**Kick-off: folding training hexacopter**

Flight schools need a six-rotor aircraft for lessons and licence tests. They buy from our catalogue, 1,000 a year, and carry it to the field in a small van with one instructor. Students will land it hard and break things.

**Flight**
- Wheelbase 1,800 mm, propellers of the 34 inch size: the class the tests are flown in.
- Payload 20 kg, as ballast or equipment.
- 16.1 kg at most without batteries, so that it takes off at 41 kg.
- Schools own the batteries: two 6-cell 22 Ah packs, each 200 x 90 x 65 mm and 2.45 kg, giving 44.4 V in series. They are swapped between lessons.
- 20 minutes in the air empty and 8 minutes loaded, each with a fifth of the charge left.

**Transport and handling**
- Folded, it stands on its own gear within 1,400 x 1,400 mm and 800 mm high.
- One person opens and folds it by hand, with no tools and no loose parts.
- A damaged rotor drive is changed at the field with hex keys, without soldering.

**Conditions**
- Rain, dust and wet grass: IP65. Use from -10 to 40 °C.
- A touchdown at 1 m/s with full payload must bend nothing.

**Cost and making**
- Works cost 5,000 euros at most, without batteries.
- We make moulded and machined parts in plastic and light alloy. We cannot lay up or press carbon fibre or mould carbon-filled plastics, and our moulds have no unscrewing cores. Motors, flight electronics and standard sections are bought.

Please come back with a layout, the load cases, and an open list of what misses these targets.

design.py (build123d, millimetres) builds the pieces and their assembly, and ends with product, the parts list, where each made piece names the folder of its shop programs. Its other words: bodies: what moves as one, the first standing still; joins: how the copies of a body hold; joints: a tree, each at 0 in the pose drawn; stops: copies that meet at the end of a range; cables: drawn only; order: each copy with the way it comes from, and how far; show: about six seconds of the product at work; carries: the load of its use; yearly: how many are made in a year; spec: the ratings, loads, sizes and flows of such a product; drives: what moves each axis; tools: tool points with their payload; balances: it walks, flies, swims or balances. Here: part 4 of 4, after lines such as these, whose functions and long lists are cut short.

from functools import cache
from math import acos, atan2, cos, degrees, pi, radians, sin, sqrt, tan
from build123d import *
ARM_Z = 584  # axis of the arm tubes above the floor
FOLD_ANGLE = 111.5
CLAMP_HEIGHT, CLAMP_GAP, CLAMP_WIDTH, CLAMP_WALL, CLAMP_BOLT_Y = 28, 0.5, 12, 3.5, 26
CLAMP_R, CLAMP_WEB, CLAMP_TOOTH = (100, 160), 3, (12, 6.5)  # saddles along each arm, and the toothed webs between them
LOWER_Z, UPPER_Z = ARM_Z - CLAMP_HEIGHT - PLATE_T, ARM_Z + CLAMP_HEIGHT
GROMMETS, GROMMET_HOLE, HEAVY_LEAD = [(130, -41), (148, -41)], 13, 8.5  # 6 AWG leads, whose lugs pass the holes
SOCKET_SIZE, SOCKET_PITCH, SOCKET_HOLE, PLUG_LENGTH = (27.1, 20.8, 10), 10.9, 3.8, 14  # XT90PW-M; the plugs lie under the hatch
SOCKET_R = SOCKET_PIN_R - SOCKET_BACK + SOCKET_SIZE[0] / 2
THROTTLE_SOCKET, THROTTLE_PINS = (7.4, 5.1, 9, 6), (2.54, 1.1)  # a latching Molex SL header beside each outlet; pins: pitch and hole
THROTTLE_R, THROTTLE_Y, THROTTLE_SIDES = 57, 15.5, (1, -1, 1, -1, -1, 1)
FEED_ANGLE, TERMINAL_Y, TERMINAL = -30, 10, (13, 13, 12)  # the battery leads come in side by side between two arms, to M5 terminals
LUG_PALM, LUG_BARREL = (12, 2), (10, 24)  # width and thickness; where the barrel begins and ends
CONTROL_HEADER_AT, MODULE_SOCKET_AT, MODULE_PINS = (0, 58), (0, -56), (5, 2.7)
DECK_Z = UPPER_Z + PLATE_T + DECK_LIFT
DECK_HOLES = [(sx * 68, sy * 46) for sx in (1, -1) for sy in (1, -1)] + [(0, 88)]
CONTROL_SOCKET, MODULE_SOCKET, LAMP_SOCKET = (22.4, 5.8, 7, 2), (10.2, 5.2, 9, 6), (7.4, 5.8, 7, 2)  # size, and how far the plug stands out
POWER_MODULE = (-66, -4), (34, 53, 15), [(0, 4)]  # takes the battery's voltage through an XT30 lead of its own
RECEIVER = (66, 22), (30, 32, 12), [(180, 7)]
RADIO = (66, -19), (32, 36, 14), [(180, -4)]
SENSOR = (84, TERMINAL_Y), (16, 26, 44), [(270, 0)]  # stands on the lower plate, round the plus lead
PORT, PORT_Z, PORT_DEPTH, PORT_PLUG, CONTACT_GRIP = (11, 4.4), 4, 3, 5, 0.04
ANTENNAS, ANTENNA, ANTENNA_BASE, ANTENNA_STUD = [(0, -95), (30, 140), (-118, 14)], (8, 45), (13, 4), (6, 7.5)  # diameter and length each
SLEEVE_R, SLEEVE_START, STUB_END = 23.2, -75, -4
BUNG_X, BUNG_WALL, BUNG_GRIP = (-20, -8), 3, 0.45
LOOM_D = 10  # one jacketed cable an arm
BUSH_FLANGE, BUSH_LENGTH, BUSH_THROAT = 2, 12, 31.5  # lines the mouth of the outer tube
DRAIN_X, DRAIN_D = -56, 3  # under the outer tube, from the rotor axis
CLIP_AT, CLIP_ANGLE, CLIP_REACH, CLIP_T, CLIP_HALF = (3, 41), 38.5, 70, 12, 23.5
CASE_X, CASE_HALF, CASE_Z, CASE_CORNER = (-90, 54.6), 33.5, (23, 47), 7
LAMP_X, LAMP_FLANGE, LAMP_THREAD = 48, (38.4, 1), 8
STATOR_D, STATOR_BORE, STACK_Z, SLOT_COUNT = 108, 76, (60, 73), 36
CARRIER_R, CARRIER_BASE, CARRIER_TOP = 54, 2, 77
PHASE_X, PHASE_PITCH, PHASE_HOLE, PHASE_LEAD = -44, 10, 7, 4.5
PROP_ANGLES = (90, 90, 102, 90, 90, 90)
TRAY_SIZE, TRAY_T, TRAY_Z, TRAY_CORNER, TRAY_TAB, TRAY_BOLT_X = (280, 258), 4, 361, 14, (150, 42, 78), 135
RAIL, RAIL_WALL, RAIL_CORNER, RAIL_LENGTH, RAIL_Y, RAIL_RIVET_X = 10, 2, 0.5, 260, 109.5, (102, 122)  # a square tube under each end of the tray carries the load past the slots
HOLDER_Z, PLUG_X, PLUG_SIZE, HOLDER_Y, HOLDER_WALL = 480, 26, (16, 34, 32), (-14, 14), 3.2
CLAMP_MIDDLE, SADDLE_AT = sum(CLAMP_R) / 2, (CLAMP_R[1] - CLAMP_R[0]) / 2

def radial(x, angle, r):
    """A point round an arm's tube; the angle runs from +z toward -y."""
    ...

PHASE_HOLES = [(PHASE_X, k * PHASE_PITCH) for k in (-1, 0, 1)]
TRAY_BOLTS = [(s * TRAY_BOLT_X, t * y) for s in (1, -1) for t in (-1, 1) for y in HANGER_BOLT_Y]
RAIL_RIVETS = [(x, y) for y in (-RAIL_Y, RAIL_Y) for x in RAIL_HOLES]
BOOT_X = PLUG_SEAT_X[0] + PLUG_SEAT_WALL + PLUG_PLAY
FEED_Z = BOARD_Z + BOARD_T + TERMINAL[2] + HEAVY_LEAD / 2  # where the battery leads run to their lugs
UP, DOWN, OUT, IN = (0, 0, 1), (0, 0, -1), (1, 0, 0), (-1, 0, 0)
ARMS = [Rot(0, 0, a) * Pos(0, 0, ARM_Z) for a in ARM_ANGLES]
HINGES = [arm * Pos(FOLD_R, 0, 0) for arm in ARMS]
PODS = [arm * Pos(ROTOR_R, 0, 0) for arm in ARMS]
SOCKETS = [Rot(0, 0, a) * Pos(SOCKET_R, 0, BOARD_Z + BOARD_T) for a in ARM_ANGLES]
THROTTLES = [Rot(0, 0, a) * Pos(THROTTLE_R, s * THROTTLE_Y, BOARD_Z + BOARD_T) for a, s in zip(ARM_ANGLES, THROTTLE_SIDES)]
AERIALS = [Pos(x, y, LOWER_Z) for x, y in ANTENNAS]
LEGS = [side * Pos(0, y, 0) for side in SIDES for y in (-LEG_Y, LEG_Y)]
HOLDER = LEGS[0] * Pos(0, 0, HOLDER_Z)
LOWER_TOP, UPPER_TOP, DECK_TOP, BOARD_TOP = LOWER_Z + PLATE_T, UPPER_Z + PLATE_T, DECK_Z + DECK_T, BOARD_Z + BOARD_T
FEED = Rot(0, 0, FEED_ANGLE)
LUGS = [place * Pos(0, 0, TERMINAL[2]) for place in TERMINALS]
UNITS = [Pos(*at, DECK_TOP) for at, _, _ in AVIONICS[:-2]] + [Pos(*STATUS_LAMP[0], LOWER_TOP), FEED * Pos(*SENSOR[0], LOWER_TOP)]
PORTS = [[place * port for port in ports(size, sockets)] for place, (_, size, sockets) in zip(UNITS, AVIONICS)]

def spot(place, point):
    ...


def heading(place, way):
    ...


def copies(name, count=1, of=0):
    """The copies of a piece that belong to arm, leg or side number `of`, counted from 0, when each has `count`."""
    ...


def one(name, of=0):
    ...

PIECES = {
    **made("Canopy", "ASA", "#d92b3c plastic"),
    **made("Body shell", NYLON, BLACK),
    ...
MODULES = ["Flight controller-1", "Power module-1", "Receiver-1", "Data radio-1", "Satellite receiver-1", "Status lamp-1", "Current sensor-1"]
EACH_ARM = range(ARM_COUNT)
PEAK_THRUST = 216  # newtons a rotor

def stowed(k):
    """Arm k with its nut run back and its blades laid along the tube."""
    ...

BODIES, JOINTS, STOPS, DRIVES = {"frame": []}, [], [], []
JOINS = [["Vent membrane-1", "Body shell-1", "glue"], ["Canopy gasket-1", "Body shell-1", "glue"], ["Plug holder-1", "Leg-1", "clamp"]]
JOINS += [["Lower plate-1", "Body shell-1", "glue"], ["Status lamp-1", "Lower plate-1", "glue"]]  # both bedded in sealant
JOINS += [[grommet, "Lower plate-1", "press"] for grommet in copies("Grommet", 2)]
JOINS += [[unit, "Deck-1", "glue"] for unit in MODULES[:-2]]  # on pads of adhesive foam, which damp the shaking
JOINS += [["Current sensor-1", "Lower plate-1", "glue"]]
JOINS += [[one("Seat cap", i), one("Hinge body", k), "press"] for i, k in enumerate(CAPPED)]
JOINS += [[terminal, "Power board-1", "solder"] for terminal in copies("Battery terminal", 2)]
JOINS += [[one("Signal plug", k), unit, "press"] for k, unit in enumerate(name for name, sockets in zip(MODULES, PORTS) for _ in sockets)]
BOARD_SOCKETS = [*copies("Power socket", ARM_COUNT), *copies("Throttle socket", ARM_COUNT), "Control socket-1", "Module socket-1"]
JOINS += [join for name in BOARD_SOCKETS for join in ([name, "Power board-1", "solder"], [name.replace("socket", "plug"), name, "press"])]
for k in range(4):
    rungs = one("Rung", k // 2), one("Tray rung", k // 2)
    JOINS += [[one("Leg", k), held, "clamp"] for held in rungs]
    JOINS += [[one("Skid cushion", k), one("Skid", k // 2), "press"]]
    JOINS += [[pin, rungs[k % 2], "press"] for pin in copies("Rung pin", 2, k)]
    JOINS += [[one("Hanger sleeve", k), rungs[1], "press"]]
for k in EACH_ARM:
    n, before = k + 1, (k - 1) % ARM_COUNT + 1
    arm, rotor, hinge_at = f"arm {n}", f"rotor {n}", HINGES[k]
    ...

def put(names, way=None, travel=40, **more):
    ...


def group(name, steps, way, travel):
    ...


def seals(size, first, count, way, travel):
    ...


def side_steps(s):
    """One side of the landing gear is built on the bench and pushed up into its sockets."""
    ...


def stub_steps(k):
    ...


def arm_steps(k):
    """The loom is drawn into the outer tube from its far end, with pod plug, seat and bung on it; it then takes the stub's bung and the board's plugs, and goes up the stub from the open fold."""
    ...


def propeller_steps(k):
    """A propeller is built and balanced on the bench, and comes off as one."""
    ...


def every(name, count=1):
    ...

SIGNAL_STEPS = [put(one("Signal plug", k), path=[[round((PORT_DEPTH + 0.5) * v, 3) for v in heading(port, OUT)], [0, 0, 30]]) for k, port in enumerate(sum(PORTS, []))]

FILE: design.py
ORDER = [
    put("Body shell-1"), put("Vent membrane-1", path=[[0, 10, 0], [0, 0, 80]]), put("Lower plate-1", UP, 80),
    *[step for k, name in enumerate([*copies("Antenna", 2), "Radio antenna-1"]) for step in group(f"aerial {k + 1}", [put(name), put(one("Antenna ring", k), UP, 15)], DOWN, 15)],
    put(copies("Antenna nut", len(ANTENNAS)), UP, 80),
    put(copies("Canopy post", 8), UP, 80), *seals("Small", 0, 8, DOWN, 15), put(copies("Shell screw", 8), DOWN, 15),
    put(MODULES[-2:], UP, 80), *SIGNAL_STEPS[-2:],
    *[put(one("Leg socket", k), heading(LEGS[k], DOWN), 30) for k in range(4)], put(copies("Socket bolt", 16), DOWN, 60),
    *seals("Large", 24, 16, UP, 80), put(copies("Socket nut", 16), UP, 80),
    put(copies("Board spacer", 4), UP, 80), *seals("Small", 16, 4, DOWN, 15), put(copies("Spacer screw", 4), DOWN, 15),
    *group("board", [put("Power board-1"), put(BOARD_SOCKETS + copies("Battery terminal", 2), UP, 15)], UP, 80), put(copies("Board screw", 4), UP, 70),
    *side_steps(0), *side_steps(1), {"group": "tray", "steps": [put("Tray-1"), put(copies("Tray rail", 2), DOWN, 15), put(copies("Rail rivet", len(RAIL_RIVETS)), UP, 15)]},
    put("@tray", path=[[0, 0, RAIL + 2], [0, -300, 0]]), put(copies("Tray bolt", len(TRAY_BOLTS)), UP, 25), put(copies("Tray nut", len(TRAY_BOLTS)), DOWN, 15),
    # The battery lead comes from the bench with its plug, grommets and lugs
    put(copies("Grommet", 2), DOWN, 15), *[put(copies(name, 2), UP, 50) for name in ("Battery lug", "Terminal washer", "Terminal screw")],
    put(every("Root clamp", 2)[0::2], UP, 80), *[step for k in EACH_ARM for step in stub_steps(k)], put(every("Root clamp", 2)[1::2], UP, 60),
    *group("top", [put("Upper plate-1"), put(copies("Deck spacer", len(DECK_HOLES)), UP, 15), put(copies("Deck screw", len(DECK_HOLES)), DOWN, 15)], UP, 30),
    put(every("Clamp bolt", 4), UP, 75), put(every("Stub key screw"), UP, 20), *seals("Large", 0, 24, DOWN, 15), put(every("Clamp nut", 4), DOWN, 15),
    *[step for k in EACH_ARM for step in arm_steps(k)],
    put(["Control plug-1", "Module plug-1"], UP, 60), put("Deck-1", UP), put(copies("Deck screw", len(DECK_HOLES), 1), UP, 15), put(MODULES[:-2], UP), *SIGNAL_STEPS[:-2],
    put("Canopy gasket-1", UP), put("Canopy-1", UP, 80), *seals("Small", 8, 8, UP, 30), put(copies("Canopy screw", 8), UP, 30),
    *[step for k in EACH_ARM for step in propeller_steps(k)],
]


def cable(d, colour, *points):
    return {"d": d, "finish": f"{colour} rubber", "through": [[body, spot(place, at), heading(place, way)] for body, place, at, way in points]}


def plugged(port, way):
    """The back of the plug in an avionics socket, as a point of its lead."""
    return "frame", port, (PORT_PLUG, 0, 0), way


# Supply rails
#   44.4 V, 115 A in a loaded hover at 43.5 kg: two 6S 22 Ah packs in series, strapped on the tray (not drawn), through the anti-spark battery plug, which is also
#     the isolator, and 6 AWG leads to the board's terminals. The Hall sensor on the plus lead reports the current to the flight controller, which counts
#     the charge used and holds the total to 160 A, or 300 A for five seconds (twice the loaded weight in thrust; the leads warm by 13 K).
#     Plug, terminals and board bear that. Each pack has its own protection; the motors' feed has no fuse, since a blown one would drop the aircraft
#   44.4 V, 19 A in that hover and 90 A at most, the limit set in the speed controller, to each arm: a loom of 2 x 4 mm2 with an XT90 at the board and the pod plug at the
#     speed controller, which drives its motor through the phase plug, 105 A peak, and feeds its arm lamp with 12 V, 0.1 A, through two of the pod plug's signal pins
#   5 V, 3 A: power module, whose own XT30 lead plugs into the board's fused outlet, to the flight controller; the controller feeds
#     receiver, data radio, satellite receiver, current sensor and status lamp through their leads. No signal plug carries more than 5 V
# Signals: six throttle lines run in one lead from the flight controller to the board, and each with its ground through a latching plug of its own into a loom.
#   The controller drives the status lamp over I2C: armed or disarmed, satellite lock, low battery, failsafe.
#   The receiver takes the better of its two antennas; the data radio has the third, and another band
# There is no brake, encoder, fan or stop button: the kill command through the receiver cuts all six throttle lines
HERE, AFT = Pos(0, 0, 0), (0, 1, 0)
COIL_X, COIL_R, COIL_PITCH, COIL_TURNS = 125, 12.5, 95, 3  # the loom's jacket is set in a spiral: folding draws 60 of its 90 mm of slack out, and it springs back


def loom(k):
    """From the board through the stub's bung, across the fold, round its spiral and through the tube's bung to the pod plug."""
    arm, place, (long, wide, high) = f"arm {k + 1}", HINGES[k], SOCKET_SIZE
    points = [("frame", SOCKETS[k], (long / 2 + PLUG_LENGTH, 0, high / 2), OUT), ("frame", ARMS[k], (CLAMP_R[0] + 10, 0, BOARD_TOP + high / 2 - ARM_Z), OUT)]
    points += [("frame", place, (x, 0, 0), OUT) for x in (-90, BUNG_X[0], STUB_END)] + [(arm, place, (x, 0, 0), OUT) for x in (BUSH_LENGTH, 45)]
    for quarter in range(4 * COIL_TURNS + 1):
        turn = 180 + 90 * quarter
        points += [(arm, place, radial(COIL_X + COIL_PITCH * quarter / 4, turn, COIL_R), radial(COIL_PITCH, turn + 90, 2 * pi * COIL_R))]
    return cable(LOOM_D, "black", *points, *[(arm, PODS[k], (x, 0, 0), OUT) for x in (DRAIN_X, BOOT_X)])


def throttle_pair(k):
    """Leaves the loom's jacket behind the power plug."""
    back, s, top = SOCKET_R + SOCKET_SIZE[0] / 2 + PLUG_LENGTH - THROTTLE_R, -THROTTLE_SIDES[k], sum(THROTTLE_SOCKET[2:])
    way = [((back, s * 7.5, 6), OUT), ((back + 9, s * 4, top), UP), ((back, s, top + 9), IN), ((0, 0, top), DOWN)]
    return cable(2, "white", *[("frame", THROTTLES[k], *point) for point in way])


def lamp_lead(k, colour, y):
    """Lies in two loose turns, so that the lamp can be drawn out of the tube and unplugged."""
    start, end, coil, points = SOCKET_SIZE[1] / 2, LAMP_X - sum(LAMP_SOCKET[2:]), 10, []
    for t in (i / 8 for i in range(9)):
        turn, r = 120 + 720 * t, coil * sin(pi * t) ** 2
        way = Vector(radial(end - start, turn, pi * coil * sin(2 * pi * t))) + radial(0, turn + 90, 4 * pi * r)
        points += [(f"arm {k + 1}", PODS[k] * Pos(0, y, 0), radial(start + (end - start) * t, turn, r), way)]
    return cable(1.2, colour, *points)


CABLES = []
for k in EACH_ARM:
    arm, pod = f"arm {k + 1}", PODS[k]
    CABLES += [
        loom(k), throttle_pair(k), lamp_lead(k, "red", 1.25), lamp_lead(k, "black", -1.25),
        *[cable(PHASE_LEAD, colour, (arm, pod, (x, y, CASE_Z[1] + 5), UP), (arm, pod, (x, y, STACK_Z[0] - 3), UP)) for colour, (x, y) in zip(("yellow", "blue", "black"), PHASE_HOLES)],
    ]
RISERS = [((9, 52, 39), (-0.45, 0, 1)), ((17, 60, 27), (-0.15, 0, 1))]  # behind the plug
# The battery leads cross behind the sensor, so that the fields of their two loops cancel at the compass
INWARD = [[((107, 18, FEED_Z), (-1, -0.45, 0)), ((SENSOR[0][0] - 4, TERMINAL_Y, FEED_Z), IN)], [((127, 5, FEED_Z + 6), (-1, -1.8, -0.3)), ((70, -7, FEED_Z + 14), (-1, 0.8, 0))]]
for colour, s, riser, grommet_at, inward, lug_place in zip(("red", "black"), (1, -1), RISERS, GROMMETS, INWARD, LUGS):
    CABLES += [cable(HEAVY_LEAD, colour, ("frame", HOLDER, (PLUG_X, HOLDER_Y[0] + PLUG_SIZE[2], 9 * s), AFT), ("frame", HOLDER, *riser),
                     ("frame", HERE, (*grommet_at, LOWER_Z - 2), UP), ("frame", HERE, (*grommet_at, LOWER_TOP + 2), UP), *[("frame", FEED, *point) for point in inward],
                     ("frame", lug_place, (LUG_BARREL[1], 0, HEAVY_LEAD / 2), IN))]
CONTROLLER_PORTS, (MODULE_PORT,), (RECEIVER_PORT,), (RADIO_PORT,), (GNSS_PORT,), (LAMP_PORT,), (SENSOR_PORT,) = PORTS
CABLES += [
    cable(3.5, "grey", ("frame", HERE, (*CONTROL_HEADER_AT, BOARD_TOP + sum(CONTROL_SOCKET[2:])), UP), ("frame", HERE, (-6, 47, UPPER_TOP), UP), plugged(CONTROLLER_PORTS[0], IN)),
    cable(3, "red", ("frame", HERE, (*MODULE_SOCKET_AT, BOARD_TOP + sum(MODULE_SOCKET[2:])), UP), ("frame", HERE, (-14, -42, DECK_Z), UP),
          ("frame", HERE, (-27, -45, DECK_TOP + 11), (-1, -0.3, 0)), ("frame", HERE, (-45, -49, DECK_TOP + 7), (-1, 0, -0.2)), ("frame", UNITS[1], (8, -POWER_MODULE[1][1] / 2, PORT_Z), AFT)),
    cable(2.5, "black", plugged(CONTROLLER_PORTS[6], OUT), ("frame", HERE, (-42, 26, DECK_TOP + PORT_Z), AFT), ("frame", HERE, (-40, 130, DECK_TOP + 2), (0.6, 1, -0.1)),
          ("frame", HERE, (-18, 154, UPPER_Z), (0.7, 0.2, -1)), ("frame", HERE, (0, 148, ARM_Z - 6), DOWN), plugged(LAMP_PORT, IN)),
    cable(2.5, "black", plugged(SENSOR_PORT, OUT), ("frame", SENSOR_PORT, (20, 0, 14), UP), ("frame", HERE, (42, -54, UPPER_Z - 12), (-1, 0.3, 0.6)),
          ("frame", HERE, (20, -44, DECK_Z - 5), (-0.5, 0, 1)), plugged(CONTROLLER_PORTS[5], IN)),
    *[cable(3, "black", plugged(a, OUT), plugged(b, IN)) for a, b in zip(CONTROLLER_PORTS[1:], (RECEIVER_PORT, RADIO_PORT, MODULE_PORT, GNSS_PORT))],
]
COAX_Z = DECK_TOP + PORT_Z

COAXES = [  # from each antenna's stud, round the upper plate, to receiver or radio
    (UP, [((0, -132, UPPER_Z), UP), ((40, -105, COAX_Z), (1, 1, 0)), ((102, -15, COAX_Z), AFT)], (UNITS[2], (RECEIVER[1][0] / 2, -6, PORT_Z), IN)),
    (UP, [((34, 142, UPPER_Z), UP), ((60, 108, COAX_Z), (1, -1, 0)), ((102, 52, COAX_Z), (0, -1, 0))], (UNITS[2], (RECEIVER[1][0] / 2, 6, PORT_Z), IN)),
    ((-0.3, -1, 0.3), [((-CLAMP_MIDDLE, -CLAMP_BOLT_Y, LOWER_TOP + 6), (0, -1, 0.3)), ((-126, -64, UPPER_Z), UP), ((-80, -78, COAX_Z), OUT), ((35, -70, COAX_Z), OUT)],
     (UNITS[3], (0, -RADIO[1][1] / 2, PORT_Z), AFT)),
]
for place, (leaves, way, end) in zip(AERIALS, COAXES):
    CABLES += [cable(1.2, "grey", ("frame", place, (0, 0, ANTENNA_STUD[1]), leaves), *[("frame", HERE, *point) for point in way], ("frame", *end))]

product = {
    "name": "Folding training hexacopter",
    "yearly": 1000,
    "pieces": PIECES,
    "bodies": BODIES,
    "joins": JOINS,
    "joints": JOINTS,
    "stops": STOPS,
    "drives": DRIVES,
    "tools": [{"on": "Tray-1", "at": [0, 0, TRAY_Z + TRAY_T], "payload_kg": 20}],
    "balances": True,
    "cables": CABLES,
    "order": ORDER,
    "show": [
        {"move": {f"rotor {k + 1}": 1800 + (90 - PROP_ANGLES[k]) * (-1) ** k for k in EACH_ARM}, "seconds": 2.5, "steady": True},
        {"move": {joint: value for k in EACH_ARM for joint, value in stowed(k).items()}, "seconds": 1.5},
        {"move": {f"clip {k + 1}": CLIP_ANGLE for k in EACH_ARM}, "seconds": 0.5},
        {"move": {f"fold {k + 1}": FOLD_ANGLE for k in EACH_ARM}, "seconds": 2},
    ],
    "carries": [{"on": ["Tray-1"], "newtons": 245}],  # payload and batteries
    "spec": {
        "grams": 16100,  # without batteries
        "volts": 44.4,
        "ip": 65,
        "loads": [{"on": "Stator carrier-1", "newtons": PEAK_THRUST, "way": UP, "at": spot(PODS[0], (0, 0, CARRIER_TOP))}],
    },
}
